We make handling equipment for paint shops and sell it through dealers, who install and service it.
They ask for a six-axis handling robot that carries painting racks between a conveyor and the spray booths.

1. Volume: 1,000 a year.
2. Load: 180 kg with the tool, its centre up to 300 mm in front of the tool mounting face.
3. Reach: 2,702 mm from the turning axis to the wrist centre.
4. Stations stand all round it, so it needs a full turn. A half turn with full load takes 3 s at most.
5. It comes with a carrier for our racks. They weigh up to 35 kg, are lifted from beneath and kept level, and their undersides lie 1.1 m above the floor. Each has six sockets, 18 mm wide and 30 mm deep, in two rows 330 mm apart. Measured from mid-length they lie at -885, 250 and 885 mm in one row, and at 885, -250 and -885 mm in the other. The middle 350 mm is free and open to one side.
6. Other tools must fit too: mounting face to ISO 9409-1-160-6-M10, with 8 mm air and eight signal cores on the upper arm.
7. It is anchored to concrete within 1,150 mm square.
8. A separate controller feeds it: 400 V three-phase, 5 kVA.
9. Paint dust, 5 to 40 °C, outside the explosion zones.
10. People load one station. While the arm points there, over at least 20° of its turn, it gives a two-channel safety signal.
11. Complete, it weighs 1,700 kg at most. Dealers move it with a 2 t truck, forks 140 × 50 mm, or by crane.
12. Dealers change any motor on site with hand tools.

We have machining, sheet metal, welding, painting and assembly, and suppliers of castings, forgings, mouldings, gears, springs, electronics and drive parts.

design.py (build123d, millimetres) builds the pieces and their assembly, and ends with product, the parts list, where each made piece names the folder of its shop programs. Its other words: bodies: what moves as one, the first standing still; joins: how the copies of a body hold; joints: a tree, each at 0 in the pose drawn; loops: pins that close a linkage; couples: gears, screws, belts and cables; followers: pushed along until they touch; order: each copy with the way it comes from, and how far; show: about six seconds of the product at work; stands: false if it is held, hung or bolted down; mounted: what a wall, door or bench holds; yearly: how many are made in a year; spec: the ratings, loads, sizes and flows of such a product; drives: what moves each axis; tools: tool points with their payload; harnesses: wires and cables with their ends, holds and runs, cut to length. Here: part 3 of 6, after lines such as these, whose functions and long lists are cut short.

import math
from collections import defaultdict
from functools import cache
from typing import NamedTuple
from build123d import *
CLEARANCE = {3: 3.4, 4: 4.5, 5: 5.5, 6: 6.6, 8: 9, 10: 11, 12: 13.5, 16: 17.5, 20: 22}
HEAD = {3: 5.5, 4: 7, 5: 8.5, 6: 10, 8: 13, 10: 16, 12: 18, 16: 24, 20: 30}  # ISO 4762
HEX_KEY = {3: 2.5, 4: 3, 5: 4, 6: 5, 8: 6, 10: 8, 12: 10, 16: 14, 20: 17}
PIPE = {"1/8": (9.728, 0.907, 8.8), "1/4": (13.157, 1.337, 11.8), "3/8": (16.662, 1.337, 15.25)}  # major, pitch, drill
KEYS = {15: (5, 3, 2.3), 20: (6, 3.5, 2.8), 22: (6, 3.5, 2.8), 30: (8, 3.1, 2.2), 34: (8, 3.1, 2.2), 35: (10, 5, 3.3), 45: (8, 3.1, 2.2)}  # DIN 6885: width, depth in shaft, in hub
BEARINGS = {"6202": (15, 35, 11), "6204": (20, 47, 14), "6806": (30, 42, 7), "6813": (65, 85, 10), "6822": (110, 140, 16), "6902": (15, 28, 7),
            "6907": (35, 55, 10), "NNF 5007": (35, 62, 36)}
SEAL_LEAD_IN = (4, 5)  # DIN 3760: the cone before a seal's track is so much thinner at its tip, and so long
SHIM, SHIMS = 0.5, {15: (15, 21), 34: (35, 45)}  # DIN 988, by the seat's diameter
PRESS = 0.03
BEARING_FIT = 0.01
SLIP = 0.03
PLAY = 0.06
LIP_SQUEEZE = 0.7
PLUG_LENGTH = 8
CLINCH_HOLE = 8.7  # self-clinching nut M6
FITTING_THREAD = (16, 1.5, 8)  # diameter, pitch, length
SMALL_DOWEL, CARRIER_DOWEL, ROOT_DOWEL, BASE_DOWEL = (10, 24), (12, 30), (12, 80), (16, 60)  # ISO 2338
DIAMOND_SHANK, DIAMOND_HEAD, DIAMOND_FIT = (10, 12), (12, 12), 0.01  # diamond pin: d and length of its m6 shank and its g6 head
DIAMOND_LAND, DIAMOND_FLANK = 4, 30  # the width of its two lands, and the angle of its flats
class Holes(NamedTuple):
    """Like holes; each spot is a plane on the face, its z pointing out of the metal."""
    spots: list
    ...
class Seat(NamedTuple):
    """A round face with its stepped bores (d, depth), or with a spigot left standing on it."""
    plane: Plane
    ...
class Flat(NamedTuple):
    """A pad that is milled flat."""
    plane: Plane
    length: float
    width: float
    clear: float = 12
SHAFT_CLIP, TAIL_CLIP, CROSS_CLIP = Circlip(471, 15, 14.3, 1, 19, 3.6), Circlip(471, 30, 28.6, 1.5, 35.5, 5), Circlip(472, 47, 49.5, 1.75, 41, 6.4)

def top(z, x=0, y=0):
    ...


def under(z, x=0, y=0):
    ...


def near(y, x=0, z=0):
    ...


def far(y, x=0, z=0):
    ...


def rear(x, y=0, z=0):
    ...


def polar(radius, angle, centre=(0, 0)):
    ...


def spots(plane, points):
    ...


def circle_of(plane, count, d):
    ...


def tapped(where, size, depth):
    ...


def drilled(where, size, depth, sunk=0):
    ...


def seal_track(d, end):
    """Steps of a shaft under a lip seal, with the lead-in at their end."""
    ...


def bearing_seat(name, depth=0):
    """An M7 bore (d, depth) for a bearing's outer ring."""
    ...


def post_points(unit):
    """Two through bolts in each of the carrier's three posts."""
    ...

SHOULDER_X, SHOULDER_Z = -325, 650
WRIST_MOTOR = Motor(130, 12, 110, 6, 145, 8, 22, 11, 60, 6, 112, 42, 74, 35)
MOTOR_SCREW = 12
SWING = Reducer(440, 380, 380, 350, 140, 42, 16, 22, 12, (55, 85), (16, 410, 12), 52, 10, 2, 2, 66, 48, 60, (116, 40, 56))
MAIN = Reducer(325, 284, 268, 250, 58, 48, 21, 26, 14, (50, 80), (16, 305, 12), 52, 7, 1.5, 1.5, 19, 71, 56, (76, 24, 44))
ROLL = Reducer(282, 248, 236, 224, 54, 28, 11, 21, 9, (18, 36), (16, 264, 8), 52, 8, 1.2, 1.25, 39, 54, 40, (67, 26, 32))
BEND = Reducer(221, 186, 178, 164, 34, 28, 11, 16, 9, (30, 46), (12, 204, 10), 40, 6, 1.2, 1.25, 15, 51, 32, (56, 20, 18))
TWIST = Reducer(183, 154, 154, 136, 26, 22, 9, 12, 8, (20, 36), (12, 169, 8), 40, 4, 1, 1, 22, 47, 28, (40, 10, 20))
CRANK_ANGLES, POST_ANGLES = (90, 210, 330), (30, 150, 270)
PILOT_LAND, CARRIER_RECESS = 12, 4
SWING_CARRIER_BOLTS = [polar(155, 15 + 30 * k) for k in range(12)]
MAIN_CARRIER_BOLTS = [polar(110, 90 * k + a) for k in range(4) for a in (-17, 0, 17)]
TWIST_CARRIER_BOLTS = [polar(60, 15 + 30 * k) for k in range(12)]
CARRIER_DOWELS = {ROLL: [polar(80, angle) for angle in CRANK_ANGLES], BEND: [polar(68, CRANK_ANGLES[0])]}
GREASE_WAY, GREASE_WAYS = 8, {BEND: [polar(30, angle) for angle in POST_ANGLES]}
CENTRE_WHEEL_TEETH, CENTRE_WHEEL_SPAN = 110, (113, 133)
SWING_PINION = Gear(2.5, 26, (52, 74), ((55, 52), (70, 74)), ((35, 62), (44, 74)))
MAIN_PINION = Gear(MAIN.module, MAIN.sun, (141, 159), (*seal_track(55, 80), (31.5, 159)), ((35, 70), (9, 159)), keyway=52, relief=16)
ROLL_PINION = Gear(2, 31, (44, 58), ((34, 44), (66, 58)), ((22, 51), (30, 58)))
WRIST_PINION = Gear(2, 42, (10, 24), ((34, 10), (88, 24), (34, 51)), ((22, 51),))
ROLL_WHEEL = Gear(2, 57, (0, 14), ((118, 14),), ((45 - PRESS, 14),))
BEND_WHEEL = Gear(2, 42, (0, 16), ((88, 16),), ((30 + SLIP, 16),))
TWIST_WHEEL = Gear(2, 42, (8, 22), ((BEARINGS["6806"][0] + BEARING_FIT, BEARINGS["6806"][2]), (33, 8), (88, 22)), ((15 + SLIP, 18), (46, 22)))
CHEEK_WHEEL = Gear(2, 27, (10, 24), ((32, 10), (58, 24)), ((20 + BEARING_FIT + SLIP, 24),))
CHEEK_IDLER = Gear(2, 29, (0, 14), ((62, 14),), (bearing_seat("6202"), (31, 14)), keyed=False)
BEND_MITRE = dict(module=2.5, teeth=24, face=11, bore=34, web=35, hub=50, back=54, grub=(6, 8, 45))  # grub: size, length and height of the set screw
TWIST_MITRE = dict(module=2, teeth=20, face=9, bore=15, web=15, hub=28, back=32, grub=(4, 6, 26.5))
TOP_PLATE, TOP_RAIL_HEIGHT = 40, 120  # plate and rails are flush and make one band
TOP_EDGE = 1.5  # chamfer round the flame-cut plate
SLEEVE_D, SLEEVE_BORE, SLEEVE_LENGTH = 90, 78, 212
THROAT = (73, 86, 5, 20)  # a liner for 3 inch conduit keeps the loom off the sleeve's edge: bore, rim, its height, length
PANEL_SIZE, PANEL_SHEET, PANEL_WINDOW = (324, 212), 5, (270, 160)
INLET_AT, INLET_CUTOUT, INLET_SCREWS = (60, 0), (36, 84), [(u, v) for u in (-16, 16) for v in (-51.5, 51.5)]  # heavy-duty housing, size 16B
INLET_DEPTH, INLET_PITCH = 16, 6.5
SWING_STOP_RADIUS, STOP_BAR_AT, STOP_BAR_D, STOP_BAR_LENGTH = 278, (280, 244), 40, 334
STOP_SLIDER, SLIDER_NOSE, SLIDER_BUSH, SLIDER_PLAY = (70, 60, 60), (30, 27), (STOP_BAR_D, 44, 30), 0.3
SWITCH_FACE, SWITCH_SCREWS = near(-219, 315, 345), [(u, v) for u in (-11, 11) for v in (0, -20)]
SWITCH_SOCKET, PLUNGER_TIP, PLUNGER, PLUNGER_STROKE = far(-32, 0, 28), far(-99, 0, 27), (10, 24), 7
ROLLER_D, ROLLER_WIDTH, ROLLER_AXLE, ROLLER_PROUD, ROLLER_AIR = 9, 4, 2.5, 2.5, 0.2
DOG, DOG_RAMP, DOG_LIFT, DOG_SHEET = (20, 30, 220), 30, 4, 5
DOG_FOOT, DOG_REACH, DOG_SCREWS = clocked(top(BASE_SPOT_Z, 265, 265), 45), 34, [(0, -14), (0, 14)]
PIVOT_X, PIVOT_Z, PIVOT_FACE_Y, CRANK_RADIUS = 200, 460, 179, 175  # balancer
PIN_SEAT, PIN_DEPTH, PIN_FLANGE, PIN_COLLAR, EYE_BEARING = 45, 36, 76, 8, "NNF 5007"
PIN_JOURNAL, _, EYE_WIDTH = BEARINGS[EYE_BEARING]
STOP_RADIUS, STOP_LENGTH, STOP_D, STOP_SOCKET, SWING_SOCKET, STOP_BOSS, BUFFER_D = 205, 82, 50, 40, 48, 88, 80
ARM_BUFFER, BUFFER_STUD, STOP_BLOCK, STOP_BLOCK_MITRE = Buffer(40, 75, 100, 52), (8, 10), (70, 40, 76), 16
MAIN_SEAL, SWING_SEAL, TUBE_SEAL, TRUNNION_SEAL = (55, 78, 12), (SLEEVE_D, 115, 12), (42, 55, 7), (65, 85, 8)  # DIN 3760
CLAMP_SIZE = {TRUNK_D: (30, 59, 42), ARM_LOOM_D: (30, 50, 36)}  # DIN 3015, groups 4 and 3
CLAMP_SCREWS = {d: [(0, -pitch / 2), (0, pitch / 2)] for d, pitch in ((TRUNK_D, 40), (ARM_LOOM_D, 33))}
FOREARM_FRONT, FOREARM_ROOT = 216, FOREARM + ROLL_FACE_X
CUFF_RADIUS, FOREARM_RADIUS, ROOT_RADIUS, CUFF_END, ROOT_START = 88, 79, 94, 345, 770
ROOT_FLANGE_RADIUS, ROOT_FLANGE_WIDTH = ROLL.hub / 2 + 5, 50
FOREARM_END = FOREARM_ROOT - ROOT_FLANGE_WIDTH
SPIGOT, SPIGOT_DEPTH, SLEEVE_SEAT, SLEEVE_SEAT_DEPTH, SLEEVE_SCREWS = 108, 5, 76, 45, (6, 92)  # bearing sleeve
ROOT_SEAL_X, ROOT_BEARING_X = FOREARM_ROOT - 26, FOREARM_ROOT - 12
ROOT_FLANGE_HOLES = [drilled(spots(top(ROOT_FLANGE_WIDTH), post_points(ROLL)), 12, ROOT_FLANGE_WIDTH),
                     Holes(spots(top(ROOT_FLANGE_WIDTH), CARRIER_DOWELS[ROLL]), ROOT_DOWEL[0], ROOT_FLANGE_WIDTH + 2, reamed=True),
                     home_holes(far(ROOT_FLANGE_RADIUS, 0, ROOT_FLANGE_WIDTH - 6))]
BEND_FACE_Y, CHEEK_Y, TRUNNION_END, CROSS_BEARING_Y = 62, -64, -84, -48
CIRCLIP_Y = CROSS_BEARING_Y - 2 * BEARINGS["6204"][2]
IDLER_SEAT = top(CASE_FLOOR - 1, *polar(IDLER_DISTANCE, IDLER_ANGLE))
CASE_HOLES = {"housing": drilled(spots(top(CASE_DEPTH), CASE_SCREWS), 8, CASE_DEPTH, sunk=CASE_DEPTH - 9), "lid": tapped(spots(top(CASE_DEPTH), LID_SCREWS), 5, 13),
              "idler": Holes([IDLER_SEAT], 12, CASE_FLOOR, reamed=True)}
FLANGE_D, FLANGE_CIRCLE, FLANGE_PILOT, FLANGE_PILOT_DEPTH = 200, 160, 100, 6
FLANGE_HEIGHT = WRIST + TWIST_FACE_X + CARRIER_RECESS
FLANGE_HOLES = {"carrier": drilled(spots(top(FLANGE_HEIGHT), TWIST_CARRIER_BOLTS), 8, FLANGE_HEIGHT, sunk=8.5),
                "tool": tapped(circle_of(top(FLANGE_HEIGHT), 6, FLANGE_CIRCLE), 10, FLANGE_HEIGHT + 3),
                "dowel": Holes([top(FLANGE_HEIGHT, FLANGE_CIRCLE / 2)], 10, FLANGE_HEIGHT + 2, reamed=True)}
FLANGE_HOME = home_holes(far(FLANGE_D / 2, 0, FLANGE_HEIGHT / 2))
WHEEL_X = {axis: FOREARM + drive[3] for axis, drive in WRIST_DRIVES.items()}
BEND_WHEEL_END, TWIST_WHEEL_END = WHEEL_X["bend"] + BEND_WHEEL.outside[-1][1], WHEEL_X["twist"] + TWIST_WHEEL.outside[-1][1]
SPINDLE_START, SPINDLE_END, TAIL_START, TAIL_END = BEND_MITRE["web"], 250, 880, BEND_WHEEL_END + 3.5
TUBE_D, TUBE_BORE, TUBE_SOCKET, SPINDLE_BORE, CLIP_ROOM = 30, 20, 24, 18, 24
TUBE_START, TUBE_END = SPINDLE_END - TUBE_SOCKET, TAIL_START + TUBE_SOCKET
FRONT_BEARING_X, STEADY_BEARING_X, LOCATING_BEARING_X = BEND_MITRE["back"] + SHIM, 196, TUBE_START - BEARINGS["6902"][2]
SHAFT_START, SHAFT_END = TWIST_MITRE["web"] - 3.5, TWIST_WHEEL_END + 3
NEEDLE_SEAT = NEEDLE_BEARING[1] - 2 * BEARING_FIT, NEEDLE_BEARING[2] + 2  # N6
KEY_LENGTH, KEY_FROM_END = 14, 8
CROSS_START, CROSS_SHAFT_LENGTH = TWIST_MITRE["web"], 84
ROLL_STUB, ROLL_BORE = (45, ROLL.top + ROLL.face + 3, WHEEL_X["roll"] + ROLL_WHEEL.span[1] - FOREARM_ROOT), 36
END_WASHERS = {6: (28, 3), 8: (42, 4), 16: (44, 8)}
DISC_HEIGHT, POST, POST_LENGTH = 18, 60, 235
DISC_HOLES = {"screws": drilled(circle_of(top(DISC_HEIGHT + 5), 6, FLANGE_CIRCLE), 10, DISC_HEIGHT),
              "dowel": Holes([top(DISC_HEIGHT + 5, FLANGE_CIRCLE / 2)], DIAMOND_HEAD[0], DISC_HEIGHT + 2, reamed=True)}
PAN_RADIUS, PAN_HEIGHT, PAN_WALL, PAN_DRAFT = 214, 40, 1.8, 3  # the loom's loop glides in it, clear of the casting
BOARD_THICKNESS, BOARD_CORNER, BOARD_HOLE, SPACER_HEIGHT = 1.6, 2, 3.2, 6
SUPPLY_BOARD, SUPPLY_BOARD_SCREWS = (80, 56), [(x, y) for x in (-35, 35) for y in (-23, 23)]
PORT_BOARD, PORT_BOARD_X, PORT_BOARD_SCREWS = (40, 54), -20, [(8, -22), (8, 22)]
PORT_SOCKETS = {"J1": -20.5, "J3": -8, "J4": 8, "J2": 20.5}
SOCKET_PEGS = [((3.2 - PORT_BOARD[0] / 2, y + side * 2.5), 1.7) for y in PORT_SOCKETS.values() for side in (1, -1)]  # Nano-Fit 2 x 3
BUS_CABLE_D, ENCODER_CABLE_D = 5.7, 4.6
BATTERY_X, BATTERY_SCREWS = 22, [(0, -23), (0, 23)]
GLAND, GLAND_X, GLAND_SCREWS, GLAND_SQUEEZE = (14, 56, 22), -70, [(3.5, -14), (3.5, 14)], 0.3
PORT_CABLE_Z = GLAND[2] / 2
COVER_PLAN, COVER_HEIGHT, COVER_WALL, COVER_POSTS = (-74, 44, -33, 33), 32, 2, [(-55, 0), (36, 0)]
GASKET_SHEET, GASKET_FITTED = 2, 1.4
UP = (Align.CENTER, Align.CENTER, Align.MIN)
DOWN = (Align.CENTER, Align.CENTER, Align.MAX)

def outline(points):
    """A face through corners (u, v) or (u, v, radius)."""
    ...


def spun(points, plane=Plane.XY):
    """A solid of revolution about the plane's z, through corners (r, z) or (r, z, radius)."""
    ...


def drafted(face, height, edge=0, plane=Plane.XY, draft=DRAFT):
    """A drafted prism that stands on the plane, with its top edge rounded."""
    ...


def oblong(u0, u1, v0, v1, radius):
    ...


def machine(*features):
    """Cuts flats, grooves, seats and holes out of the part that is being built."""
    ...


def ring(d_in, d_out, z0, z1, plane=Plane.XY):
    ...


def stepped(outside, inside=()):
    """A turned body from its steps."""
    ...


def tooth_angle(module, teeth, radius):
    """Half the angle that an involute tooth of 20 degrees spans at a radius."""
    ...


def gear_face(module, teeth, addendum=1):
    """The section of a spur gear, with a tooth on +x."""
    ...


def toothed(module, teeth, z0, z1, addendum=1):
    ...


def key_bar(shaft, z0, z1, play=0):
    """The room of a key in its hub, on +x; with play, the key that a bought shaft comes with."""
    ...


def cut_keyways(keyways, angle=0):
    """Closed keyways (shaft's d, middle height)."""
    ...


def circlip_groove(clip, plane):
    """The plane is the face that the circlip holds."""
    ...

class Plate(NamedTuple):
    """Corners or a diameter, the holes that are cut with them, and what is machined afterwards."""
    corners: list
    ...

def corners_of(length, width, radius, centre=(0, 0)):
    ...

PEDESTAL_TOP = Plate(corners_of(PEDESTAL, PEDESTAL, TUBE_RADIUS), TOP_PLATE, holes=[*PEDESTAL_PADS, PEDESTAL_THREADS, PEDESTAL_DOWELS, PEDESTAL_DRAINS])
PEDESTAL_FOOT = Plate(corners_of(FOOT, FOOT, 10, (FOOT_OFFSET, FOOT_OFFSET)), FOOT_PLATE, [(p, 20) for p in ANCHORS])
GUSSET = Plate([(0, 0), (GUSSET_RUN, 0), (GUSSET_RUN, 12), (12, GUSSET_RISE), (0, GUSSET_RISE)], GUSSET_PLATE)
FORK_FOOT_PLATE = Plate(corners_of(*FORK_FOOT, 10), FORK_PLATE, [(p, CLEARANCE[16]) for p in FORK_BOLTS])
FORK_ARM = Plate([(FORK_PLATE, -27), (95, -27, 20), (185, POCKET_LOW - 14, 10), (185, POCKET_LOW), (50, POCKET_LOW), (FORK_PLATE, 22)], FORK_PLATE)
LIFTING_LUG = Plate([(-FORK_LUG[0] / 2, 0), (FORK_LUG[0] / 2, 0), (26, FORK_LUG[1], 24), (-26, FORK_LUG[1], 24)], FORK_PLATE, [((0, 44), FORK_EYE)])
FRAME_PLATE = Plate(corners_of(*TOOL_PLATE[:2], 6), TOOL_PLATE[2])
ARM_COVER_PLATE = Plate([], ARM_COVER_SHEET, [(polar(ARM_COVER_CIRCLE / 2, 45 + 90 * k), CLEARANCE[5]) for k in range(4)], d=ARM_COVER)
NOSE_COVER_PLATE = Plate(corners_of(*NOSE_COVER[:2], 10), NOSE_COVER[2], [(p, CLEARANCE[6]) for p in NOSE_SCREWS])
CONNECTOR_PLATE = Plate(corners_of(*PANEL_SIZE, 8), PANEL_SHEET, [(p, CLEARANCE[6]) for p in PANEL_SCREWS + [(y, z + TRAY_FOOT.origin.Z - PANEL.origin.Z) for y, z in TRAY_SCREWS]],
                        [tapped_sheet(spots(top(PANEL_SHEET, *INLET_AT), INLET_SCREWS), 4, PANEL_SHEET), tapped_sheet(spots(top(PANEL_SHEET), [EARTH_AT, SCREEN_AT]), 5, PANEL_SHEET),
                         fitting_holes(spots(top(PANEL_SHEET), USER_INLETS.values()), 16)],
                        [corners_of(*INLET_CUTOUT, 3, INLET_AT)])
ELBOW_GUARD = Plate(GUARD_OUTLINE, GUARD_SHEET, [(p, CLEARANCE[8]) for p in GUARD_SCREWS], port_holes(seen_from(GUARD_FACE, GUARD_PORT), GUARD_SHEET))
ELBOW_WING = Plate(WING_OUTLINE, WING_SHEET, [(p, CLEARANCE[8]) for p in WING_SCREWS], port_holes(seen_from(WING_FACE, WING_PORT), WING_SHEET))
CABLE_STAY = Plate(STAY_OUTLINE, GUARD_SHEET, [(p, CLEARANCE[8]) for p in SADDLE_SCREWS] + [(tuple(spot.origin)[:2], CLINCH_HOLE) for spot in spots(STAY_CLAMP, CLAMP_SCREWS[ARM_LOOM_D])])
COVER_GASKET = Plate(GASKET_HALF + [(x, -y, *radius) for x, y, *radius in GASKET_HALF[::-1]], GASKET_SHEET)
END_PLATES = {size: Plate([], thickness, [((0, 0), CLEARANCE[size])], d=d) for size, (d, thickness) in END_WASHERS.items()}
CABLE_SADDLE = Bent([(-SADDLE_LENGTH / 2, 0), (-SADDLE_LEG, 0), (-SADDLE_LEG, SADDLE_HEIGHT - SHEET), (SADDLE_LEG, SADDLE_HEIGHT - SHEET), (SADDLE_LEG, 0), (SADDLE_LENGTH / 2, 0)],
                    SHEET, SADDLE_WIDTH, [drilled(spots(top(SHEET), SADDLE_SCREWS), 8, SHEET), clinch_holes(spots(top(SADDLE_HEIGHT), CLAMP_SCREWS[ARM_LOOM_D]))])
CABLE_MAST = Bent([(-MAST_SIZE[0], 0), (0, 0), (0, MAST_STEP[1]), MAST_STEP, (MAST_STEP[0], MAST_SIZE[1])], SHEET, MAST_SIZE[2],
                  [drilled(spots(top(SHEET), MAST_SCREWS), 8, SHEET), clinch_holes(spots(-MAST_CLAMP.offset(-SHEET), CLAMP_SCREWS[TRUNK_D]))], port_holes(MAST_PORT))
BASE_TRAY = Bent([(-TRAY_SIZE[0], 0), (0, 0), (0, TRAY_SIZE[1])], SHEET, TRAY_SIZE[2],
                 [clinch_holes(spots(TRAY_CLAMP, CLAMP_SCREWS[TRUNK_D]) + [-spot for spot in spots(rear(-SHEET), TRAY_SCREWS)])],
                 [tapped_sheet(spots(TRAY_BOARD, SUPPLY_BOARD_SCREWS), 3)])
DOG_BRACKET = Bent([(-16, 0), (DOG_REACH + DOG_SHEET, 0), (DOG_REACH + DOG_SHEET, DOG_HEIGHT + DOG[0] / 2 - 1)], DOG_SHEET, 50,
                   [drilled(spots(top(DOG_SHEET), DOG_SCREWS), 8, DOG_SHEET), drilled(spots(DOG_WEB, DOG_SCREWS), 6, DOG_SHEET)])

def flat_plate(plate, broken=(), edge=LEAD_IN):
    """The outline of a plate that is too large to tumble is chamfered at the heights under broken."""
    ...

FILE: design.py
def turns_of(line):
    """Each leg's direction, and at each corner 1 for a turn toward the sheet's upper face, -1 away from it, 0 at the ends."""
    ways = [(Vector(b) - Vector(a)).normalized() for a, b in zip(line, line[1:])]
    return ways, [0, *(round(a.cross(b).Z) for a, b in zip(ways, ways[1:])), 0]


def bent_strip(strip):
    ways, turns = turns_of(strip.line)
    t, below, above = strip.thickness, [], []
    for k, (corner, turn) in enumerate(zip(strip.line, turns)):
        lift = sum((Vector(-way.Y, way.X) for way in ways[max(k - 1, 0):k + 1]), Vector()) * t
        below.append((*corner, t * (1.5 + turn / 2)) if turn else corner)
        above.append((corner[0] + lift.X, corner[1] + lift.Y, t * (1.5 - turn / 2))[:3 if turn else 2])
    with BuildPart() as part:
        extrude(Plane.XZ * outline(below + above[::-1]), strip.width / 2, both=True)
        machine(*strip.cut, *strip.holes)
    return part.part


def make_pedestal_top():
    return flat_plate(PEDESTAL_TOP, broken=(0, TOP_PLATE), edge=TOP_EDGE)


def make_pedestal_foot():
    return flat_plate(PEDESTAL_FOOT)


def make_gusset():
    return flat_plate(GUSSET)


def make_fork_foot():
    return flat_plate(FORK_FOOT_PLATE)


def make_fork_arm():
    return flat_plate(FORK_ARM)


def make_lifting_lug():
    return flat_plate(LIFTING_LUG)


def make_frame_plate():
    return flat_plate(FRAME_PLATE)


def make_arm_cover():
    return flat_plate(ARM_COVER_PLATE)


def make_nose_cover():
    return flat_plate(NOSE_COVER_PLATE)


def make_connector_plate():
    return flat_plate(CONNECTOR_PLATE, broken=(PANEL_SHEET,))


def make_elbow_guard():
    return flat_plate(ELBOW_GUARD)


def make_elbow_wing():
    return flat_plate(ELBOW_WING)


def make_cable_stay():
    return flat_plate(CABLE_STAY)


def make_cover_gasket():
    return flat_plate(COVER_GASKET)


def make_small_end_washer():
    return flat_plate(END_PLATES[6])


def make_large_end_washer():
    return flat_plate(END_PLATES[8])


def make_eye_washer():
    return flat_plate(END_PLATES[16])


def make_cable_saddle():
    return bent_strip(CABLE_SADDLE)


def make_cable_mast():
    return bent_strip(CABLE_MAST)


def make_base_tray():
    return bent_strip(BASE_TRAY)


def make_dog_bracket():
    return bent_strip(DOG_BRACKET)


def cover_outside():
    return drafted(oblong(*COVER_PLAN, 4), COVER_HEIGHT - GASKET_FITTED, 3, top(GASKET_FITTED), 1)


def make_multiport_cover():
    front_wall, back_wall, _, side = COVER_PLAN
    half, height = GLAND[1] / 2 - GLAND_SQUEEZE, GLAND[2] - GLAND_SQUEEZE
    with BuildPart() as part:
        add(cover_outside())
        room = oblong(front_wall + COVER_WALL, back_wall - COVER_WALL, COVER_WALL - side, side - COVER_WALL, 2)
        add(drafted(room, COVER_HEIGHT - GASKET_FITTED - COVER_WALL, 1, top(GASKET_FITTED), 1), mode=Mode.SUBTRACT)
        # The notch seals on the gland.
        extrude(rear(front_wall - 1) * outline([(half + 0.25, 0), (half, height, 4), (-half, height, 4), (-half - 0.25, 0)]), 5, mode=Mode.SUBTRACT)
        machine(drilled(spots(top(COVER_HEIGHT), COVER_POSTS), 3, COVER_WALL))
    return part.part


def pan_form(inset, height):
    """The loom pan filled solid, so far inside its outer skin."""
    radius, lean = PAN_RADIUS - inset, math.tan(math.radians(PAN_DRAFT))
    return spun([(0, inset), (radius + lean * inset, inset, 20 - inset), (radius + lean * height, height), (0, height)])


def make_loom_pan():
    with BuildPart() as part:
        add(pan_form(0, PAN_HEIGHT))
        add(pan_form(PAN_WALL, PAN_HEIGHT), mode=Mode.SUBTRACT)
    return part.part


def make_supply_board():
    return flat_plate(Plate(corners_of(*SUPPLY_BOARD, BOARD_CORNER), BOARD_THICKNESS, [(p, BOARD_HOLE) for p in SUPPLY_BOARD_SCREWS]))


def make_multiport_board():
    return flat_plate(Plate(corners_of(*PORT_BOARD, BOARD_CORNER), BOARD_THICKNESS, [(p, BOARD_HOLE) for p in PORT_BOARD_SCREWS] + SOCKET_PEGS))


# ================================================================ turned pieces: outside and inside as steps (d, end height)

def measured_from(start, *steps):
    """Steps that are given along the forearm, as heights of a piece that begins at start."""
    return tuple((d, end - start, *cone) for d, end, *cone in steps)


CABLE_SLEEVE = ((SLEEVE_D + 3 * PRESS, 30), (98, 36), *seal_track(SLEEVE_D, SLEEVE_LENGTH)), ((SLEEVE_BORE, SLEEVE_LENGTH),)
JOURNAL, JOURNAL_WIDTH, SLEEVE_END = BEARINGS["6907"][0] + BEARING_FIT, BEARINGS["6907"][2], FOREARM_FRONT + SPIGOT_DEPTH
BEARING_SLEEVE = (measured_from(FRONT_BEARING_X, (64, FOREARM_FRONT - SLEEVE_SEAT_DEPTH), (SLEEVE_SEAT - SLIP, FOREARM_FRONT - SPIGOT_DEPTH), (SPIGOT - PLAY, SLEEVE_END)),
                  measured_from(FRONT_BEARING_X, bearing_seat("6907", FRONT_BEARING_X + JOURNAL_WIDTH), (50, STEADY_BEARING_X), bearing_seat("6907", SLEEVE_END)))
SLEEVE_HOLES = drilled(circle_of(top(SLEEVE_END - FRONT_BEARING_X), *SLEEVE_SCREWS), 5, 2 * SPIGOT_DEPTH)
BEND_SPINDLE = (measured_from(SPINDLE_START, (BEND_MITRE["bore"] - BEARING_FIT, FRONT_BEARING_X), (JOURNAL, STEADY_BEARING_X + JOURNAL_WIDTH),
                              (TUBE_SEAL[0] - SEAL_LEAD_IN[0], STEADY_BEARING_X + JOURNAL_WIDTH + SEAL_LEAD_IN[1], TUBE_SEAL[0]), (TUBE_SEAL[0], SPINDLE_END)),
                measured_from(SPINDLE_START, (NEEDLE_SEAT[0], SPINDLE_START + NEEDLE_SEAT[1]), (SPINDLE_BORE, LOCATING_BEARING_X - 5), (CLIP_ROOM, LOCATING_BEARING_X),
                              bearing_seat("6902", TUBE_START), (TUBE_D - PRESS, SPINDLE_END)))
TUBE_RECESS = Holes([under(0)], CLIP_ROOM, 2.5)
# The root's bore is H7, so that its bearing slides as the aluminium grows.
ROOT_FLANGE = (((2 * ROOT_RADIUS, 20), (2 * ROOT_RADIUS, 38, 2 * ROOT_FLANGE_RADIUS), (2 * ROOT_FLANGE_RADIUS, ROOT_FLANGE_WIDTH + CARRIER_RECESS)),
               measured_from(FOREARM_END, (50, ROOT_SEAL_X), (BEARINGS["6907"][1] + BEARING_FIT, FOREARM_ROOT), (ROLL.hub, FOREARM_ROOT + CARRIER_RECESS)))
TAIL_SPINDLE = (measured_from(TAIL_START, *seal_track(TUBE_SEAL[0], ROOT_BEARING_X), (JOURNAL, ROOT_BEARING_X + JOURNAL_WIDTH), (ROLL_BORE - 2, WHEEL_X["bend"]), (TAIL_CLIP.d, TAIL_END)),
                measured_from(TAIL_START, (TUBE_D - PRESS, TUBE_END), (NEEDLE_SEAT[0], TUBE_END + NEEDLE_SEAT[1]), (SPINDLE_BORE, WHEEL_X["bend"] - NEEDLE_SEAT[1]), (NEEDLE_SEAT[0], TAIL_END)))
TAIL_GROOVE = top(BEND_WHEEL_END - TAIL_START)
IDLER_Z = CHEEK_Y - CIRCLIP_Y + CHEEK_WHEEL.span[0]  # in the gear case
IDLER_GROOVE = top(IDLER_Z + BEARINGS["6202"][2])
IDLER_PIN = ((CASE_HOLES["idler"].d + PRESS + 0.01, IDLER_SEAT.origin.Z), (20, IDLER_Z), (SHAFT_CLIP.d - BEARING_FIT, IDLER_GROOVE.origin.Z + 3)), ()
PIN_LENGTH = PIN_DEPTH + PIN_COLLAR + EYE_WIDTH - 0.5  # short of the bearing's face, so that the washer clamps its inner ring
BALANCER_PIN = (((PIN_SEAT + PRESS, PIN_DEPTH), (PIN_FLANGE, PIN_DEPTH + PIN_COLLAR - 2), (END_WASHERS[16][0], PIN_DEPTH + PIN_COLLAR), (PIN_JOURNAL - BEARING_FIT, PIN_LENGTH)),
                ((CLEARANCE[16], PIN_LENGTH),))
STOP_PIN = ((STOP_D - PLAY, STOP_LENGTH),), ((CLEARANCE[8], STOP_LENGTH - 12), (HEAD[8] + 2, STOP_LENGTH))
STOP_BAR = ((STOP_BAR_D - PLAY, STOP_BAR_LENGTH),), ()
SLIDER_BORE = Seat(near(-STOP_SLIDER[1] / 2, 0, STOP_SLIDER[2] / 2), 0, ((SLIDER_BUSH[1], STOP_SLIDER[1] + 1),))
SLIDER_STEPS = [Flat(top(STOP_SLIDER[2], 0, side * (SLIDER_NOSE[0] / 2 + 12)), STOP_SLIDER[0] + 40, 24, SLIDER_NOSE[1] + 1) for side in (1, -1)]
BLOCK_SEAT = STOP_BLOCK[2] / 2 * math.cos(math.radians(STOP_BLOCK_MITRE))
BLOCK_FACES = [Plane(Pos(0, 0, STOP_BLOCK[2] / 2) * Rot(0, angle, 0) * Pos(0, 0, BLOCK_SEAT)) for angle in (-STOP_BLOCK_MITRE, 180 + STOP_BLOCK_MITRE)]
BLOCK_BORE, BLOCK_SCREW = near(-STOP_BLOCK[1] / 2, 0, STOP_BLOCK[2] / 2), rear(STOP_BLOCK[0] / 2, 0, STOP_BLOCK[2] / 2)
BLOCK_SOCKET, BLOCK_THREADS = Seat(BLOCK_BORE, 0, ((STOP_D, STOP_BLOCK[1] + 1),)), tapped([*BLOCK_FACES, BLOCK_SCREW], BUFFER_STUD[0], 15)
DOG_SIDE = Plane((0, DOG[1] / 2, DOG[2] / 2), (1, 0, 0), (0, 1, 0))
DOG_HOLES = tapped(spots(DOG_SIDE, DOG_SCREWS), 6, 14)
CROSS_SHAFT = ((15, TWIST_MITRE["back"] + SHIM - CROSS_START), (27, -CROSS_BEARING_Y - CROSS_START), (20 + BEARING_FIT, CROSS_SHAFT_LENGTH)), ()
CROSS_KEYWAYS = [(15, KEY_FROM_END), (20, CROSS_SHAFT_LENGTH - KEY_FROM_END)]
CROSS_SHAFT_THREAD = tapped([top(CROSS_SHAFT_LENGTH)], 6, 15)
TOOL_FLANGE = ((FLANGE_D, FLANGE_HEIGHT),), ((TWIST.hub, CARRIER_RECESS), (0, FLANGE_HEIGHT - FLANGE_PILOT_DEPTH), (FLANGE_PILOT, FLANGE_HEIGHT))
TOOL_DISC = ((FLANGE_PILOT - PLAY, 5), (FLANGE_D - 4, DISC_HEIGHT + 5)), ()
LOCATOR_PROFILE = [(0, 0), (7, 0), (7, 10), (1, 28), (0, 28)]


def turned(outside, inside, *holes):
    with BuildPart() as part:
        add(stepped(outside, inside))
        machine(*holes)
    return part.part


def make_cable_sleeve():
    return turned(*CABLE_SLEEVE)


def make_bearing_sleeve():
    return turned(*BEARING_SLEEVE, SLEEVE_HOLES)


def make_balancer_pin():
    return turned(*BALANCER_PIN)


def make_stop_pin():
    return turned(*STOP_PIN)


def make_stop_bar():
    return turned(*STOP_BAR)


def slider_blank():
    with BuildPart() as part:
        Box(*STOP_SLIDER[:2], STOP_SLIDER[2] + SLIDER_NOSE[1], align=UP)
    return part.part


def make_stop_slider():
    with BuildPart() as part:
        add(slider_blank())
        machine(*SLIDER_STEPS, SLIDER_BORE)
    return part.part


def mitred_bar(width, height, length, mitre, *holes):
    """Flat bar along z, with both ends mitred so that it is longest at +x."""
    rise = width / 2 * math.tan(math.radians(mitre))
    side = outline([(-width / 2, rise), (width / 2, -rise), (width / 2, length + rise), (-width / 2, length - rise)])
    with BuildPart() as part:
        extrude(Plane.XZ * side, height / 2, both=True)
        machine(*holes)
    return part.part


def make_stop_block():
    return mitred_bar(*STOP_BLOCK, STOP_BLOCK_MITRE, BLOCK_SOCKET, BLOCK_THREADS)


def make_zone_dog():
    return mitred_bar(*DOG, DOG_RAMP - 90, DOG_HOLES)


def make_root_flange():
    return turned(*ROOT_FLANGE, *ROOT_FLANGE_HOLES)


def make_tool_disc():
    return turned(*TOOL_DISC, *DISC_HOLES.values())


def make_tool_flange():
    with BuildPart() as part:
        add(stepped(TOOL_FLANGE[0]))
        machine(Seat(under(0), 0, ((TWIST.hub, CARRIER_RECESS),)), Seat(top(FLANGE_HEIGHT), 0, ((FLANGE_PILOT, FLANGE_PILOT_DEPTH),)), *FLANGE_HOLES.values(), FLANGE_HOME)
    return part.part


def make_rack_locator():
    with BuildPart() as part:
        revolve(Plane.XZ * outline(LOCATOR_PROFILE), Axis.Z)
    return part.part


def make_cross_shaft():
    with BuildPart() as part:
        add(stepped(*CROSS_SHAFT))
        cut_keyways(CROSS_KEYWAYS)
        machine(CROSS_SHAFT_THREAD)
    return part.part


def make_idler_pin():
    with BuildPart() as part:
        add(stepped(*IDLER_PIN))
        add(circlip_groove(SHAFT_CLIP, IDLER_GROOVE), mode=Mode.SUBTRACT)
    return part.part

TUBE_LENGTH, SHAFT_LENGTH = TUBE_END - TUBE_START, SHAFT_END - SHAFT_START
SPINDLE_KEYWAYS, SPINDLE_SOCKET = [(BEND_MITRE["bore"], KEY_FROM_END)], (TUBE_START - SPINDLE_START, SPINDLE_END - SPINDLE_START)
TUBE_KEYWAYS = [(TUBE_D, TUBE_SOCKET / 2), (TUBE_D, TUBE_LENGTH - TUBE_SOCKET / 2)]
TAIL_KEYWAYS, TAIL_SOCKET = [(TAIL_CLIP.d, BEND_WHEEL_END - KEY_FROM_END - TAIL_START)], (0, TUBE_SOCKET)
SHAFT_KEYWAYS = [(SHAFT_CLIP.d, x - SHAFT_START) for x in (TWIST_MITRE["web"] + KEY_FROM_END, TWIST_WHEEL_END - KEY_FROM_END)]
# A circlip stands on either side of the mitre gear with its shims, of the locating bearing and of the wheel.
SHAFT_GROOVES = {name: (under(start - SHAFT_START), top(end - SHAFT_START)) for name, start, end in (
    ("mitre", TWIST_MITRE["web"] - SHIM, TWIST_MITRE["back"] + SHIM), ("bearing", LOCATING_BEARING_X, LOCATING_BEARING_X + BEARINGS["6902"][2]),
    ("wheel", TWIST_WHEEL_END - TWIST_WHEEL.inside[0][1], TWIST_WHEEL_END))}


def make_bend_spindle():
    with BuildPart() as part:
        add(stepped(*BEND_SPINDLE))
        add(key_bar(TUBE_D, *SPINDLE_SOCKET), mode=Mode.SUBTRACT)
        cut_keyways(SPINDLE_KEYWAYS)
    return part.part


def make_bend_tube():
    with BuildPart() as part:
        add(stepped(((TUBE_D, TUBE_LENGTH),)))
        Hole(TUBE_BORE / 2)
        machine(TUBE_RECESS)
        cut_keyways(TUBE_KEYWAYS)
    return part.part


def make_tail_spindle():
    with BuildPart() as part:
        add(stepped(*TAIL_SPINDLE))
        add([circlip_groove(TAIL_CLIP, TAIL_GROOVE), key_bar(TUBE_D, *TAIL_SOCKET)], mode=Mode.SUBTRACT)
        cut_keyways(TAIL_KEYWAYS)
    return part.part


def make_twist_shaft():
    with BuildPart() as part:
        add(stepped(((SHAFT_CLIP.d, SHAFT_LENGTH),)))
        add([circlip_groove(SHAFT_CLIP, plane) for pair in SHAFT_GROOVES.values() for plane in pair], mode=Mode.SUBTRACT)
        cut_keyways(SHAFT_KEYWAYS)
    return part.part


# ================================================================ spur gears

def spur_gear(gear):
    bore, length = gear.inside[0]
    with BuildPart() as part:
        add(stepped(gear.outside, gear.inside))
        with BuildSketch(Plane.XY.offset(gear.span[0])):
            Circle(gear.module * (gear.teeth / 2 + 2))
            add(gear_face(gear.module, gear.teeth, 1.1), mode=Mode.SUBTRACT)
        extrude(amount=gear.span[1] - gear.span[0], mode=Mode.SUBTRACT)
        if gear.keyed:
            add(key_bar(round(bore), 0, gear.keyway or length), mode=Mode.SUBTRACT)
        if gear.relief:
            add(ring(gear.module * (gear.teeth - 3), gear.module * (gear.teeth + 4), gear.span[0] - gear.relief, gear.span[0]), mode=Mode.SUBTRACT)
    return part.part


def make_swing_pinion():
    return spur_gear(SWING_PINION)


def make_main_pinion():
    return spur_gear(MAIN_PINION)


def make_roll_pinion():
    return spur_gear(ROLL_PINION)


def make_wrist_pinion():
    return spur_gear(WRIST_PINION)


def make_roll_wheel():
    return spur_gear(ROLL_WHEEL)


def make_bend_wheel():
    return spur_gear(BEND_WHEEL)


def make_twist_wheel():
    return spur_gear(TWIST_WHEEL)


def make_cheek_wheel():
    return spur_gear(CHEEK_WHEEL)


def make_cheek_idler():
    return spur_gear(CHEEK_IDLER)


# ================================================================ bought: servo motors, with z = 0 on the flange and the shaft along +z

def motor_sockets(motor):
    """The mouths of the power and the encoder socket."""
    back = -motor.stator - motor.brake
    if motor is WRIST_MOTOR:
        return under(back - 14, 0, 50), under(back - motor.cap_length - 10, 0, -16)
    return near(-motor.flange / 2 - 12, 0, back + 22), near(-motor.cap / 2 - 12, 0, back - motor.cap_length / 2)


def motor_screws(motor):
    """By size: the tie bolts' heads on the brake, and the screws of the encoder's cap."""
    back = under(-motor.stator - motor.brake)
    return {6: circle_of(back, 4, 0.75 * motor.bolt_circle), 4: circle_of(back.offset(motor.cap_length), 4, motor.cap - 24)}


def motor_section(motor):
    flat, corner = motor.flange / 2 - 3, motor.bolt_circle / 2 - HEAD[motor.bolt] / 2 - 2
    edge = corner * math.sqrt(2) - flat
    return outline([(*polar(side * edge, a + 90, polar(flat, a)), 8) for a in (0, 90, 180, 270) for side in (-1, 1)])


def make_motor_stator(motor):
    with BuildPart() as part:
        with BuildSketch():
            RectangleRounded(motor.flange, motor.flange, motor.flange / 9)
            with PolarLocations(motor.bolt_circle / 2, 4, 45):
                Circle(CLEARANCE[motor.bolt] / 2, mode=Mode.SUBTRACT)
        extrude(amount=-motor.lug)
        extrude(motor_section(motor), -motor.stator)
        Cylinder((motor.pilot - PLAY) / 2, motor.pilot_height, align=UP)
        Hole((motor.shaft + 5 + PLAY) / 2)
        add(ring(0, motor.flange / 2 + 1, 14 - motor.stator, -20), mode=Mode.SUBTRACT)
        # Cooling grooves along the four flats.
        with Locations((0, 0, -motor.lug - 10)), PolarLocations(motor.flange / 2 - 3, 4), GridLocations(1, motor.flange / 10, 1, 3):
            Box(5, 5, motor.stator - motor.lug - 20, align=DOWN, mode=Mode.SUBTRACT)
    return part.part


def make_motor_rotor(motor):
    journal, magnets, disc = (motor.shaft + 5) / 2, motor.flange / 4, -motor.stator - 12
    with BuildPart() as part:
        add(spun([(0, motor.reach), (motor.shaft / 2 - 1, motor.reach), (motor.shaft / 2, motor.reach - 1), (motor.shaft / 2, motor.shoulder), (journal, motor.shoulder),
                  (journal, -20.2), (magnets, -20.2), (magnets, 14.2 - motor.stator), (journal, 14.2 - motor.stator), (journal, disc), (magnets + 10, disc),
                  (magnets + 10, disc - 6), (6, disc - 6), (6, -motor.stator - motor.brake - 12), (0, -motor.stator - motor.brake - 12)]))
        add(key_bar(motor.shaft, motor.shoulder + 6, motor.shoulder + 46, 0.3))
        machine(Holes([top(motor.reach)], motor.end_screw, 26))
    return part.part


def socket_shell(mouth, d, length):
    return spun([(0, -length), (d / 2, -length), (d / 2, 0), (d / 2 - 1, 0), (d / 2 - 1, -8), (d / 2 - 2, -8), (d / 2 - 2, -1), (0, -1)], mouth)


def make_motor_brake(motor):
    with BuildPart() as part:
        extrude(top(-motor.stator) * motor_section(motor), -motor.brake)
        chamfer(part.edges().group_by(Axis.Z)[0], 2)
        add([ring(0, motor.flange / 2 + 24, -motor.stator - 18.2, -motor.stator), ring(0, 16, -motor.stator - motor.brake, -motor.stator)], mode=Mode.SUBTRACT)
        add(socket_shell(motor_sockets(motor)[0], 17 if motor is WRIST_MOTOR else 23, 18))
        machine(Holes(motor_screws(motor)[6], 6, MOTOR_SCREW + 2))
    return part.part


def make_motor_encoder(motor):
    back = under(-motor.stator - motor.brake)
    with BuildPart() as part:
        add(spun([(6.1, 0), (motor.cap / 2, 0), (motor.cap / 2 - 1, motor.cap_length, 7), (0, motor.cap_length), (0, 13), (6.1, 13)], back))
        add(socket_shell(motor_sockets(motor)[1], 12, 16))
        machine(Holes(motor_screws(motor)[4], 4, MOTOR_SCREW + 2))
    return part.part


# ================================================================ bought: cycloidal reducers

def main_bearing_size(unit):
    """Bore and width of the two angular-contact bearings."""
    return unit.hub - 2.4 * unit.pin - 6, round(0.6 * unit.hold)


def make_reducer_case(unit):
    (low, high), pilot = unit.flange, (unit.pilot - PLAY) / 2
    land = min(high + PILOT_LAND, unit.top)
    waist = [(unit.waist / 2, land), (unit.waist / 2 - 0.5, unit.top)] if land < unit.top and unit.waist < unit.pilot else []
    with BuildPart() as part:
        add(spun([(unit.hub / 2 + 5, 6), (pilot, 6), (pilot, low), (unit.outer / 2, low), (unit.outer / 2, high), (pilot, high), (pilot, (land if waist else unit.top) - 1),
                  (pilot - 1, land if waist else unit.top), *waist, (unit.hub / 2 + 0.1, unit.top), (unit.hub / 2 + 0.1, unit.top - unit.hold), (unit.pin_radius, unit.top - unit.hold),
                  (unit.pin_radius, unit.plate), (unit.hub / 2 + 0.1, unit.plate), (unit.hub / 2 + 0.1, 13), (unit.hub / 2 + 5, 13)]))
        with Locations((0, 0, unit.plate)), PolarLocations(unit.pin_radius, unit.pins):
            Cylinder(unit.pin / 2, 2 * unit.disc + 1, align=UP)
        with PolarLocations(unit.bolts[1] / 2, unit.bolts[0], 180 / unit.bolts[0]):
            Hole(CLEARANCE[unit.bolts[2]] / 2)
    return part.part


def make_reducer_bearing(unit):
    bore, width = main_bearing_size(unit)
    return ring(bore, unit.hub + 0.2, 0, width)


def make_reducer_seal(unit):
    return make_lip_seal(unit.hub - PLAY, unit.hub + 10, 7)


def post_sketch(unit, room=0):
    radius, length, width = unit.post
    with BuildSketch() as sketch:
        with PolarLocations(radius, 3, POST_ANGLES[0]):
            SlotCenterToCenter(length, width + 2 * room, rotation=90)
    return sketch.sketch


def cut_grease_ways(unit):
    for place in GREASE_WAYS.get(unit, []):
        add(ring(0, GREASE_WAY, 0, unit.top, top(0, *place)), mode=Mode.SUBTRACT)


CARRIER_THREADS = {SWING: (SWING_CARRIER_BOLTS, 16, 24), MAIN: (MAIN_CARRIER_BOLTS, 16, 24), TWIST: (TWIST_CARRIER_BOLTS, 8, 13)}


def make_reducer_carrier(unit):
    seat, width = main_bearing_size(unit)
    bore, hub, held = unit.bore / 2, (unit.hub - PLAY) / 2, unit.top - unit.hold
    with BuildPart() as part:
        add(spun([(bore, 0), (hub - 1, 0), (hub, 1), (hub, unit.plate - width - 0.1), (seat / 2 - 0.05, unit.plate - width - 0.1), (seat / 2 - 0.05, unit.plate), (bore, unit.plate)]))
        extrude(top(unit.plate) * post_sketch(unit), held - unit.plate)
        add(spun([(bore, held), (seat / 2 - 0.05, held), (seat / 2 - 0.05, held + width + 0.1), (hub - 1, held + width + 0.1), (hub - 1, unit.top), (bore, unit.top),
                  (bore, unit.top - 3), (bore - 2, unit.top - 3), (bore - 2, held + 3), (bore, held + 3)]))
        with Locations((0, 0, unit.plate - 10)), PolarLocations(unit.crank_radius, 3, CRANK_ANGLES[0]):
            Cylinder(0.3 * unit.eccentric, unit.top, align=UP, mode=Mode.SUBTRACT)
        points, d, depth = CARRIER_THREADS.get(unit) or (post_points(unit), CLEARANCE[12], unit.top)
        with Locations(*points):
            Cylinder(d / 2, depth, align=UP, mode=Mode.SUBTRACT)
        for place in CARRIER_DOWELS.get(unit, []):
            with Locations(place):
                Cylinder(CARRIER_DOWEL[0] / 2, CARRIER_DOWEL[1] / 2 + 0.5, align=UP, mode=Mode.SUBTRACT)
        cut_grease_ways(unit)
    return part.part


def make_reducer_crank(unit):
    with BuildPart() as part:
        add(ring(0, 0.6 * unit.eccentric - PLAY, unit.plate - 9.8, unit.top + 1))
        for side, z in ((1, unit.plate + 0.2), (-1, unit.plate + unit.disc + 0.8)):
            add(ring(0, unit.eccentric - PLAY, 0, unit.disc, top(z, side * unit.throw)))
        add(toothed(unit.module, unit.planet, unit.top + 1, unit.top + 1 + unit.face))
    return part.part


def make_reducer_disc(unit):
    """One lobe fewer than the ring has pins; the second disc is the same one turned over."""
    points, count = [], 8 * (unit.pins - 1)
    for k in range(count):
        ring_way, crank_way = (Vector(polar(1, turns * 360 * k / count)) for turns in (1, unit.pins))
        outward = (ring_way * unit.pin_radius - crank_way * (unit.throw * unit.pins)).normalized()
        points.append(ring_way * unit.pin_radius - crank_way * unit.throw - outward * (unit.pin / 2 + 0.2))
    with BuildPart() as part:
        with BuildSketch():
            with BuildLine():
                for k in range(0, count, 4):
                    ThreePointArc(points[k - 2], points[k], points[k + 2])
            make_face()
            Circle(unit.bore / 2 + unit.throw + 0.5, mode=Mode.SUBTRACT)
            with PolarLocations(unit.crank_radius, 3, CRANK_ANGLES[0]):
                Circle(unit.eccentric / 2, mode=Mode.SUBTRACT)
            add(post_sketch(unit, unit.throw + 0.5), mode=Mode.SUBTRACT)
        extrude(amount=unit.disc)
        cut_grease_ways(unit)
    return part.part


def meshing(phase, direction, teeth, other):
    """The angle of a gear's first tooth, from its mate's and from the direction in which it lies."""
    return direction + 180 + 180 / other - (phase - direction) * teeth / other


def make_input_gear(unit, phase, start, bore=0, stub=None, key_angle=0):
    """A reducer's own input gear, which runs in its carrier; stub is the keyed seat (d, from, to)."""
    journal, held, end = (unit.bore - PLAY) / 2, unit.top - unit.hold, unit.top + 3 + unit.face
    with BuildPart() as part:
        add(spun([(0, start), (journal, start), (journal, held + 2.9), (journal - 2, held + 2.9), (journal - 2, unit.top - 2.9), (journal, unit.top - 2.9), (journal, unit.top), (0, unit.top)]))
        add(Rot(0, 0, phase) * toothed(unit.module, unit.sun, unit.top, end))
        if stub:
            add(ring(0, *stub))
        if unit is ROLL:
            add(key_bar(stub[0], stub[1] + 1, stub[2] - 1, 0.3))
        if unit is BEND:
            add(ring(0, 42, start, -1))
            cut_keyways([(stub[0], stub[1] + KEY_FROM_END)], key_angle)
        if unit is TWIST:
            add(ring(0, BEARINGS["6204"][0] + BEARING_FIT, end, stub[1]))
            cut_keyways([(stub[0], stub[2] - KEY_FROM_END)], key_angle)
        if unit is SWING:
            seat = CENTRE_WHEEL_SPAN[1] + 5
            add([toothed(SWING_PINION.module, CENTRE_WHEEL_TEETH, *CENTRE_WHEEL_SPAN), ring(0, 118, end, seat), ring(0, BEARINGS["6822"][0] + BEARING_FIT, seat, seat + BEARINGS["6822"][2])])
        if bore:
            Hole(bore / 2)
    return part.part


# ================================================================ other bought parts

def make_mitre_gear(module, teeth, face, bore, web, hub, back, grub):
    """The apex of the pitch cone is the origin, the hub lies toward +z, and a tooth and the keyway on +x."""
    cone = module * teeth / math.sqrt(2)
    inner = 1 - face / cone

    def at(height, share=1):
        return share * (cone + height) / math.sqrt(2), share * (cone - height) / math.sqrt(2)

    def gap(share):
        flank = []
        for height in (-1.25 * module, -0.6 * module, 0, 0.6 * module, 1.2 * module):
            half = 180 / teeth - math.sqrt(2) * tooth_angle(module, teeth * math.sqrt(2), cone + height) + 0.1
            flank.append((*polar(at(height, share)[0], half), at(height, share)[1]))
        back_cone = Plane((at(0, share)[0], 0, at(0, share)[1]), z_dir=(1, 0, 1))
        corners = [Vector(x, side * y, z) for side in (1, -1) for x, y, z in flank[::side]]
        return Wire.make_polygon([p * (back_cone.origin.length / p.dot(back_cone.z_dir)) for p in corners])

    toe, heel, seat = at(-1.8 * module, inner), at(-2 * module), bore / 2
    with BuildPart() as part:
        add(spun([(seat, web), (toe[0], web), toe, at(module, inner), at(module), heel, (hub / 2, heel[1]), (hub / 2, back - 2), (bore / 2 + 4, back), (seat, back)]))
        space = Solid.make_loft([gap(inner - 0.05), gap(1.05)], ruled=True)
        add([Rot(0, 0, (k + 0.5) * 360 / teeth) * space for k in range(teeth)], mode=Mode.SUBTRACT)
        add([key_bar(bore, 0, back), ring(0, grub[0], 0, hub, far(0, 0, grub[2]))], mode=Mode.SUBTRACT)
    return part.part


BALANCER_CLOSED = math.hypot(PIVOT_X - SHOULDER_X, PIVOT_Z - SHOULDER_Z) - CRANK_RADIUS
BARREL, BARREL_START, BARREL_END, PISTON, ROD = 100, 52, 332, 60, 32
PISTON_LENGTH, GLAND_LENGTH, STROKE = 16, 26, 210  # the stroke lasts until the shoulder's buffer is spent
EYE, EYE_PORT_DEPTH = 90, 10
EYE_PORTS = [Plane(polar(EYE / 2, angle), z_dir=polar(1, angle)) for angle in (100, -100)]


def balancer_eye():
    with BuildPart() as part:
        add(ring(BEARINGS[EYE_BEARING][1] - PRESS, EYE, -EYE_WIDTH / 2, EYE_WIDTH / 2))
        machine(Holes(EYE_PORTS, 3, 14, PIPE["1/8"][0], thread_depth=EYE_PORT_DEPTH))
    return part.part


def make_balancer_cylinder():
    """Its eye is the origin; the jacket round the bore holds the nitrogen."""
    with BuildPart() as part:
        add(balancer_eye())
        with Locations((47, 0)):
            Box(22, 44, EYE_WIDTH)
        add(spun([(0, BARREL_START), (BARREL / 2, BARREL_START, 20), (BARREL / 2, BARREL_END, 8), ((ROD + PLAY) / 2, BARREL_END), ((ROD + PLAY) / 2, BARREL_END - GLAND_LENGTH),
                  (PISTON / 2, BARREL_END - GLAND_LENGTH), (PISTON / 2, BARREL_START + 20), (0, BARREL_START + 20)], rear(0)))
        add(ring(0, 18, BARREL / 2 - 4, BARREL / 2 + 10, near(0, BARREL_START + 30)))  # charging port
    return part.part


def make_balancer_rod():
    end = BALANCER_CLOSED - BARREL_START - 24
    with BuildPart() as part:
        add(balancer_eye())
        add(spun([(0, 36), (ROD / 2, 36), (ROD / 2, end - PISTON_LENGTH), ((PISTON - PLAY) / 2, end - PISTON_LENGTH), ((PISTON - PLAY) / 2, end), (0, end)], rear(0)))
    return part.part


def make_screw(size, length):
    with BuildPart() as part:
        add(spun([(0, -length), (size / 2 - 0.5, -length), (size / 2, 0.5 - length), (size / 2, 0), (HEAD[size] / 2, 0), (HEAD[size] / 2, 0.9 * size),
                  (HEAD[size] / 2 - 0.09 * size, size), (0, size)]))
        with BuildSketch(Plane.XY.offset(size)):
            RegularPolygon(HEX_KEY[size] / 2, 6, major_radius=False)
        extrude(amount=-0.55 * size, mode=Mode.SUBTRACT)
    return part.part


def make_nut():
    with BuildPart() as part:
        with BuildSketch():
            RegularPolygon(12, 6, major_radius=False)
            Circle(8, mode=Mode.SUBTRACT)
        extrude(amount=14.8)
    return part.part


def make_grease_plug(size):
    with BuildPart() as part:
        Cylinder(PIPE[size][0] / 2, PLUG_LENGTH, align=DOWN)
        with BuildSketch():
            RegularPolygon(round(PIPE[size][0] / 2.1) / 2, 6, major_radius=False)
        extrude(amount=-5, mode=Mode.SUBTRACT)
    return part.part


def make_bearing_ring(name, outer):
    bore, d, width = BEARINGS[name]
    race, rim = (bore + share * (d - bore) for share in (0.32, 0.72))
    with BuildPart() as part:
        if outer:
            add([ring(rim, d, 0, width), ring(race + 0.04, rim, 0.5, width - 0.5), ring(race - 1.46, rim, 0.3 * width + 0.02, 0.7 * width - 0.02)])
        else:
            add(ring(bore, race, 0, width))
            add(ring(race - 1.5, rim, 0.3 * width, 0.7 * width), mode=Mode.SUBTRACT)
    return part.part


def make_lip_seal(shaft, d, width):
    """The lip, at z = 0, and the rubber rim are drawn at their free sizes."""
    lip, rim = shaft / 2 - LIP_SQUEEZE, d / 2 + 0.15
    with BuildPart() as part:
        add(spun([(lip, 1), (shaft / 2 + 2, 1), (shaft / 2 + 2.5, width - 2), (d / 2 - 1.5, width - 2), (d / 2 - 1.5, 0), (rim, 0), (rim, width), (shaft / 2 + 1, width), (lip, 2.5)]))
    return part.part


def make_set_screw(size, length):
    with BuildPart() as part:
        add(spun([(0, -length), (0.39 * size, -length), (size / 2, 0.11 * size - length), (size / 2, 0), (0, 0)]))
        with BuildSketch():
            RegularPolygon(size / 4, 6, major_radius=False)
        extrude(amount=-0.55 * size, mode=Mode.SUBTRACT)
    return part.part


def make_clinch_nut():
    return spun([(3, -0.9), (CLINCH_HOLE / 2, -0.9), (CLINCH_HOLE / 2, 0), (5.5, 0), (5.5, 4), (3, 4)])


def make_shim(seat):
    bore, d = SHIMS[seat]
    return ring(bore + 0.1, d, 0, SHIM)


def make_circlip(clip):
    gap, eyes = clip.d / 5, clip.groove + math.copysign(2 * clip.lug, clip.edge - clip.groove)
    middle = (clip.groove + eyes) / 4
    with BuildPart() as part:
        add(ring(*sorted((clip.groove, eyes)), 0, clip.thickness))
        with Locations((clip.d / 2, 0)):
            Box(clip.d, gap + 1.8 * clip.lug, 4, mode=Mode.INTERSECT)
        add(ring(*sorted((clip.groove, clip.edge)), 0, clip.thickness))
        with Locations((clip.d / 2, 0)):
            Box(clip.d / 2, gap, 4, mode=Mode.SUBTRACT)
        with Locations(*[polar(middle, side * math.degrees(math.asin((gap + 0.9 * clip.lug) / 2 / middle))) for side in (1, -1)]):
            Hole(0.2 * clip.lug)
    return part.part


def make_crash_buffer(buffer):
    """It stands on z = 0, on its stud or round a bar, which its nose grips."""
    rim, hole, wall, nose = buffer.d / 2, buffer.bore / 2, 2.5, 6
    with BuildPart() as part:
        add(spun([(hole, 0), (rim, 0), (rim, buffer.length, 2), (hole, buffer.length)]))
        add(ring(0, buffer.d - 2 * wall, wall, buffer.length - nose), mode=Mode.SUBTRACT)
        if buffer.bore:
            add(ring(0, buffer.bore + 0.5, 0, wall), mode=Mode.SUBTRACT)
        else:
            add(ring(0, 4, wall, buffer.length), mode=Mode.SUBTRACT)  # vent
            Cylinder(BUFFER_STUD[0] / 2, BUFFER_STUD[1], align=DOWN)
    return part.part


def make_key(shaft):
    width, sunk, proud = KEYS[shaft]
    with BuildPart() as part:
        with BuildSketch():
            SlotOverall(KEY_LENGTH, width)
        extrude(amount=sunk + proud - 0.3)
    return part.part


def make_diamond_pin():
    """A round shank, and a head that is relieved along x and bears on two lands."""
    (shank, shoulder), (head, height), slope = DIAMOND_SHANK, DIAMOND_HEAD, math.tan(math.radians(DIAMOND_FLANK))
    waist = (DIAMOND_LAND + slope * math.sqrt(head ** 2 - DIAMOND_LAND ** 2)) / 2
    with BuildPart() as part:
        add(stepped(((shank + DIAMOND_FIT, shoulder), (head - DIAMOND_FIT, shoulder + height))))
        with BuildSketch(top(shoulder)):
            Circle(head)
            Polygon((waist, 0), (0, waist / slope), (-waist, 0), (0, -waist / slope), mode=Mode.SUBTRACT)
        extrude(amount=height, mode=Mode.SUBTRACT)
    return part.part


def make_cable_clamp(d):
    with BuildPart() as part:
        Box(*CLAMP_SIZE[d], align=UP)
        fillet(part.edges().filter_by(Axis.Z), 4)
        add(ring(0, d, -20, 20, rear(0, 0, CLAMP_SIZE[d][2] / 2)), mode=Mode.SUBTRACT)
        with Locations(*CLAMP_SCREWS[d]):
            Hole(CLEARANCE[6] / 2)
    return part.part


def make_cable_gland():
    with BuildPart() as part:
        Box(*GLAND, align=UP)
        fillet(part.edges().filter_by(Axis.X).group_by(Axis.Z)[-1], 4)
        for reference, y in PORT_SOCKETS.items():
            add(ring(0, BUS_CABLE_D if reference in ("J1", "J2") else ENCODER_CABLE_D, -GLAND[0], GLAND[0], rear(0, y, PORT_CABLE_Z)), mode=Mode.SUBTRACT)
        with Locations(*GLAND_SCREWS):
            Hole(CLEARANCE[3] / 2)
    return part.part


def make_terminator():
    return stepped(((BUS_CABLE_D + GLAND_SQUEEZE, GLAND[0]), (9, GLAND[0] + 2)))


def make_fitting(cap):
    """A bulkhead fitting with its dust cap (d, length)."""
    with BuildPart() as part:
        with BuildSketch():
            RegularPolygon(10, 6, major_radius=False)
        extrude(amount=5)
        add(spun([(0, 5), (cap[0] / 2, 5), (cap[0] / 2, 5 + cap[1], 2), (0, 5 + cap[1])]))
        Cylinder(FITTING_THREAD[0] / 2, FITTING_THREAD[2], align=DOWN)
    return part.part


def make_battery_pack():
    with BuildPart() as part:
        Box(18, 36, 18, align=UP)
        fillet(part.edges().filter_by(Axis.Y).group_by(Axis.Z)[-1], 8)
        Box(10, 54, 2, align=UP)
        with Locations(*BATTERY_SCREWS):
            Hole(CLEARANCE[3] / 2)
    return part.part


def make_inlet_socket():
    with BuildPart() as part:
        Box(44, 114, 4, align=UP)
        Box(43, 94, 28, align=UP)
        Box(34, 80, INLET_DEPTH, align=DOWN)
        with Locations((0, 0, 28)):
            Box(34, 80, 16, align=DOWN, mode=Mode.SUBTRACT)
        # Locking lever.
        with Locations((0, 0, 14)), GridLocations(1, 96, 1, 2):
            Box(22, 2, 28, align=UP)
        with Locations(*INLET_SCREWS):
            Hole(CLEARANCE[4] / 2)
    return part.part


def make_inlet_plug():
    with BuildPart() as part:
        Box(43, 94, 60, align=UP)
        fillet(part.edges().filter_by(Axis.X).group_by(Axis.Z)[-1], 16)
        Cylinder(20, 82, align=UP)
        Box(33.8, 79.8, 15, align=DOWN)
    return part.part


def make_zone_switch():
    """It hangs from its four screws, with its plunger lowest."""
    with BuildPart() as part:
        extrude(oblong(-20, 20, -46, 10, 4), 8)
        extrude(top(7) * oblong(-20, 20, PLUNGER_TIP.origin.Y + 10, -40, 4), 40)
        add(ring(0, PLUNGER[0] + PLAY, 0, PLUNGER[1] + PLUNGER_STROKE, PLUNGER_TIP), mode=Mode.SUBTRACT)
        add(socket_shell(SWITCH_SOCKET, 8, 12))
        with Locations(*SWITCH_SCREWS):
            Hole(CLEARANCE[6] / 2)
    return part.part


def make_throat_liner():
    bore, rim, height, length = THROAT
    seat = SLEEVE_BORE / 2 + PRESS
    return spun([(bore / 2, -height, height), (rim / 2, -height, 1), (rim / 2, 0), (seat, 0), (seat, length, 1), (bore / 2, length, 1)])


def make_switch_plunger():
    d, length = PLUNGER
    axle, half = rear(0, 0, ROLLER_D / 2), ROLLER_WIDTH / 2
    with BuildPart() as part:
        add(ring(0, d, ROLLER_PROUD, length))
        Box(ROLLER_WIDTH + 2 * ROLLER_AIR, 2 * d, ROLLER_D + ROLLER_AIR, align=UP, mode=Mode.SUBTRACT)
        add(ring(0, ROLLER_AXLE, -ROLLER_WIDTH, ROLLER_WIDTH, axle))
        add(ring(0, ROLLER_D, -half, half, axle))
    return part.part


# ================================================================ bill of materials

ROBOT_BLUE, PEDESTAL_BLUE, YELLOW, BLACK = "#1c3a96 paint", "#1560a8 paint", "#a58c3e paint", "black paint"
IRON, MILD, GEAR_STEEL, CAST_ALUMINIUM, SHEET_STEEL = "ductile iron", "mild steel S235", "case-hardening steel 16MnCr5", "aluminium A356", "steel DC01"
STRONG_STEEL = "structural steel S355"
END_WASHER_NAMES = {6: "Small end washer", 8: "Large end washer", 16: "Eye washer"}
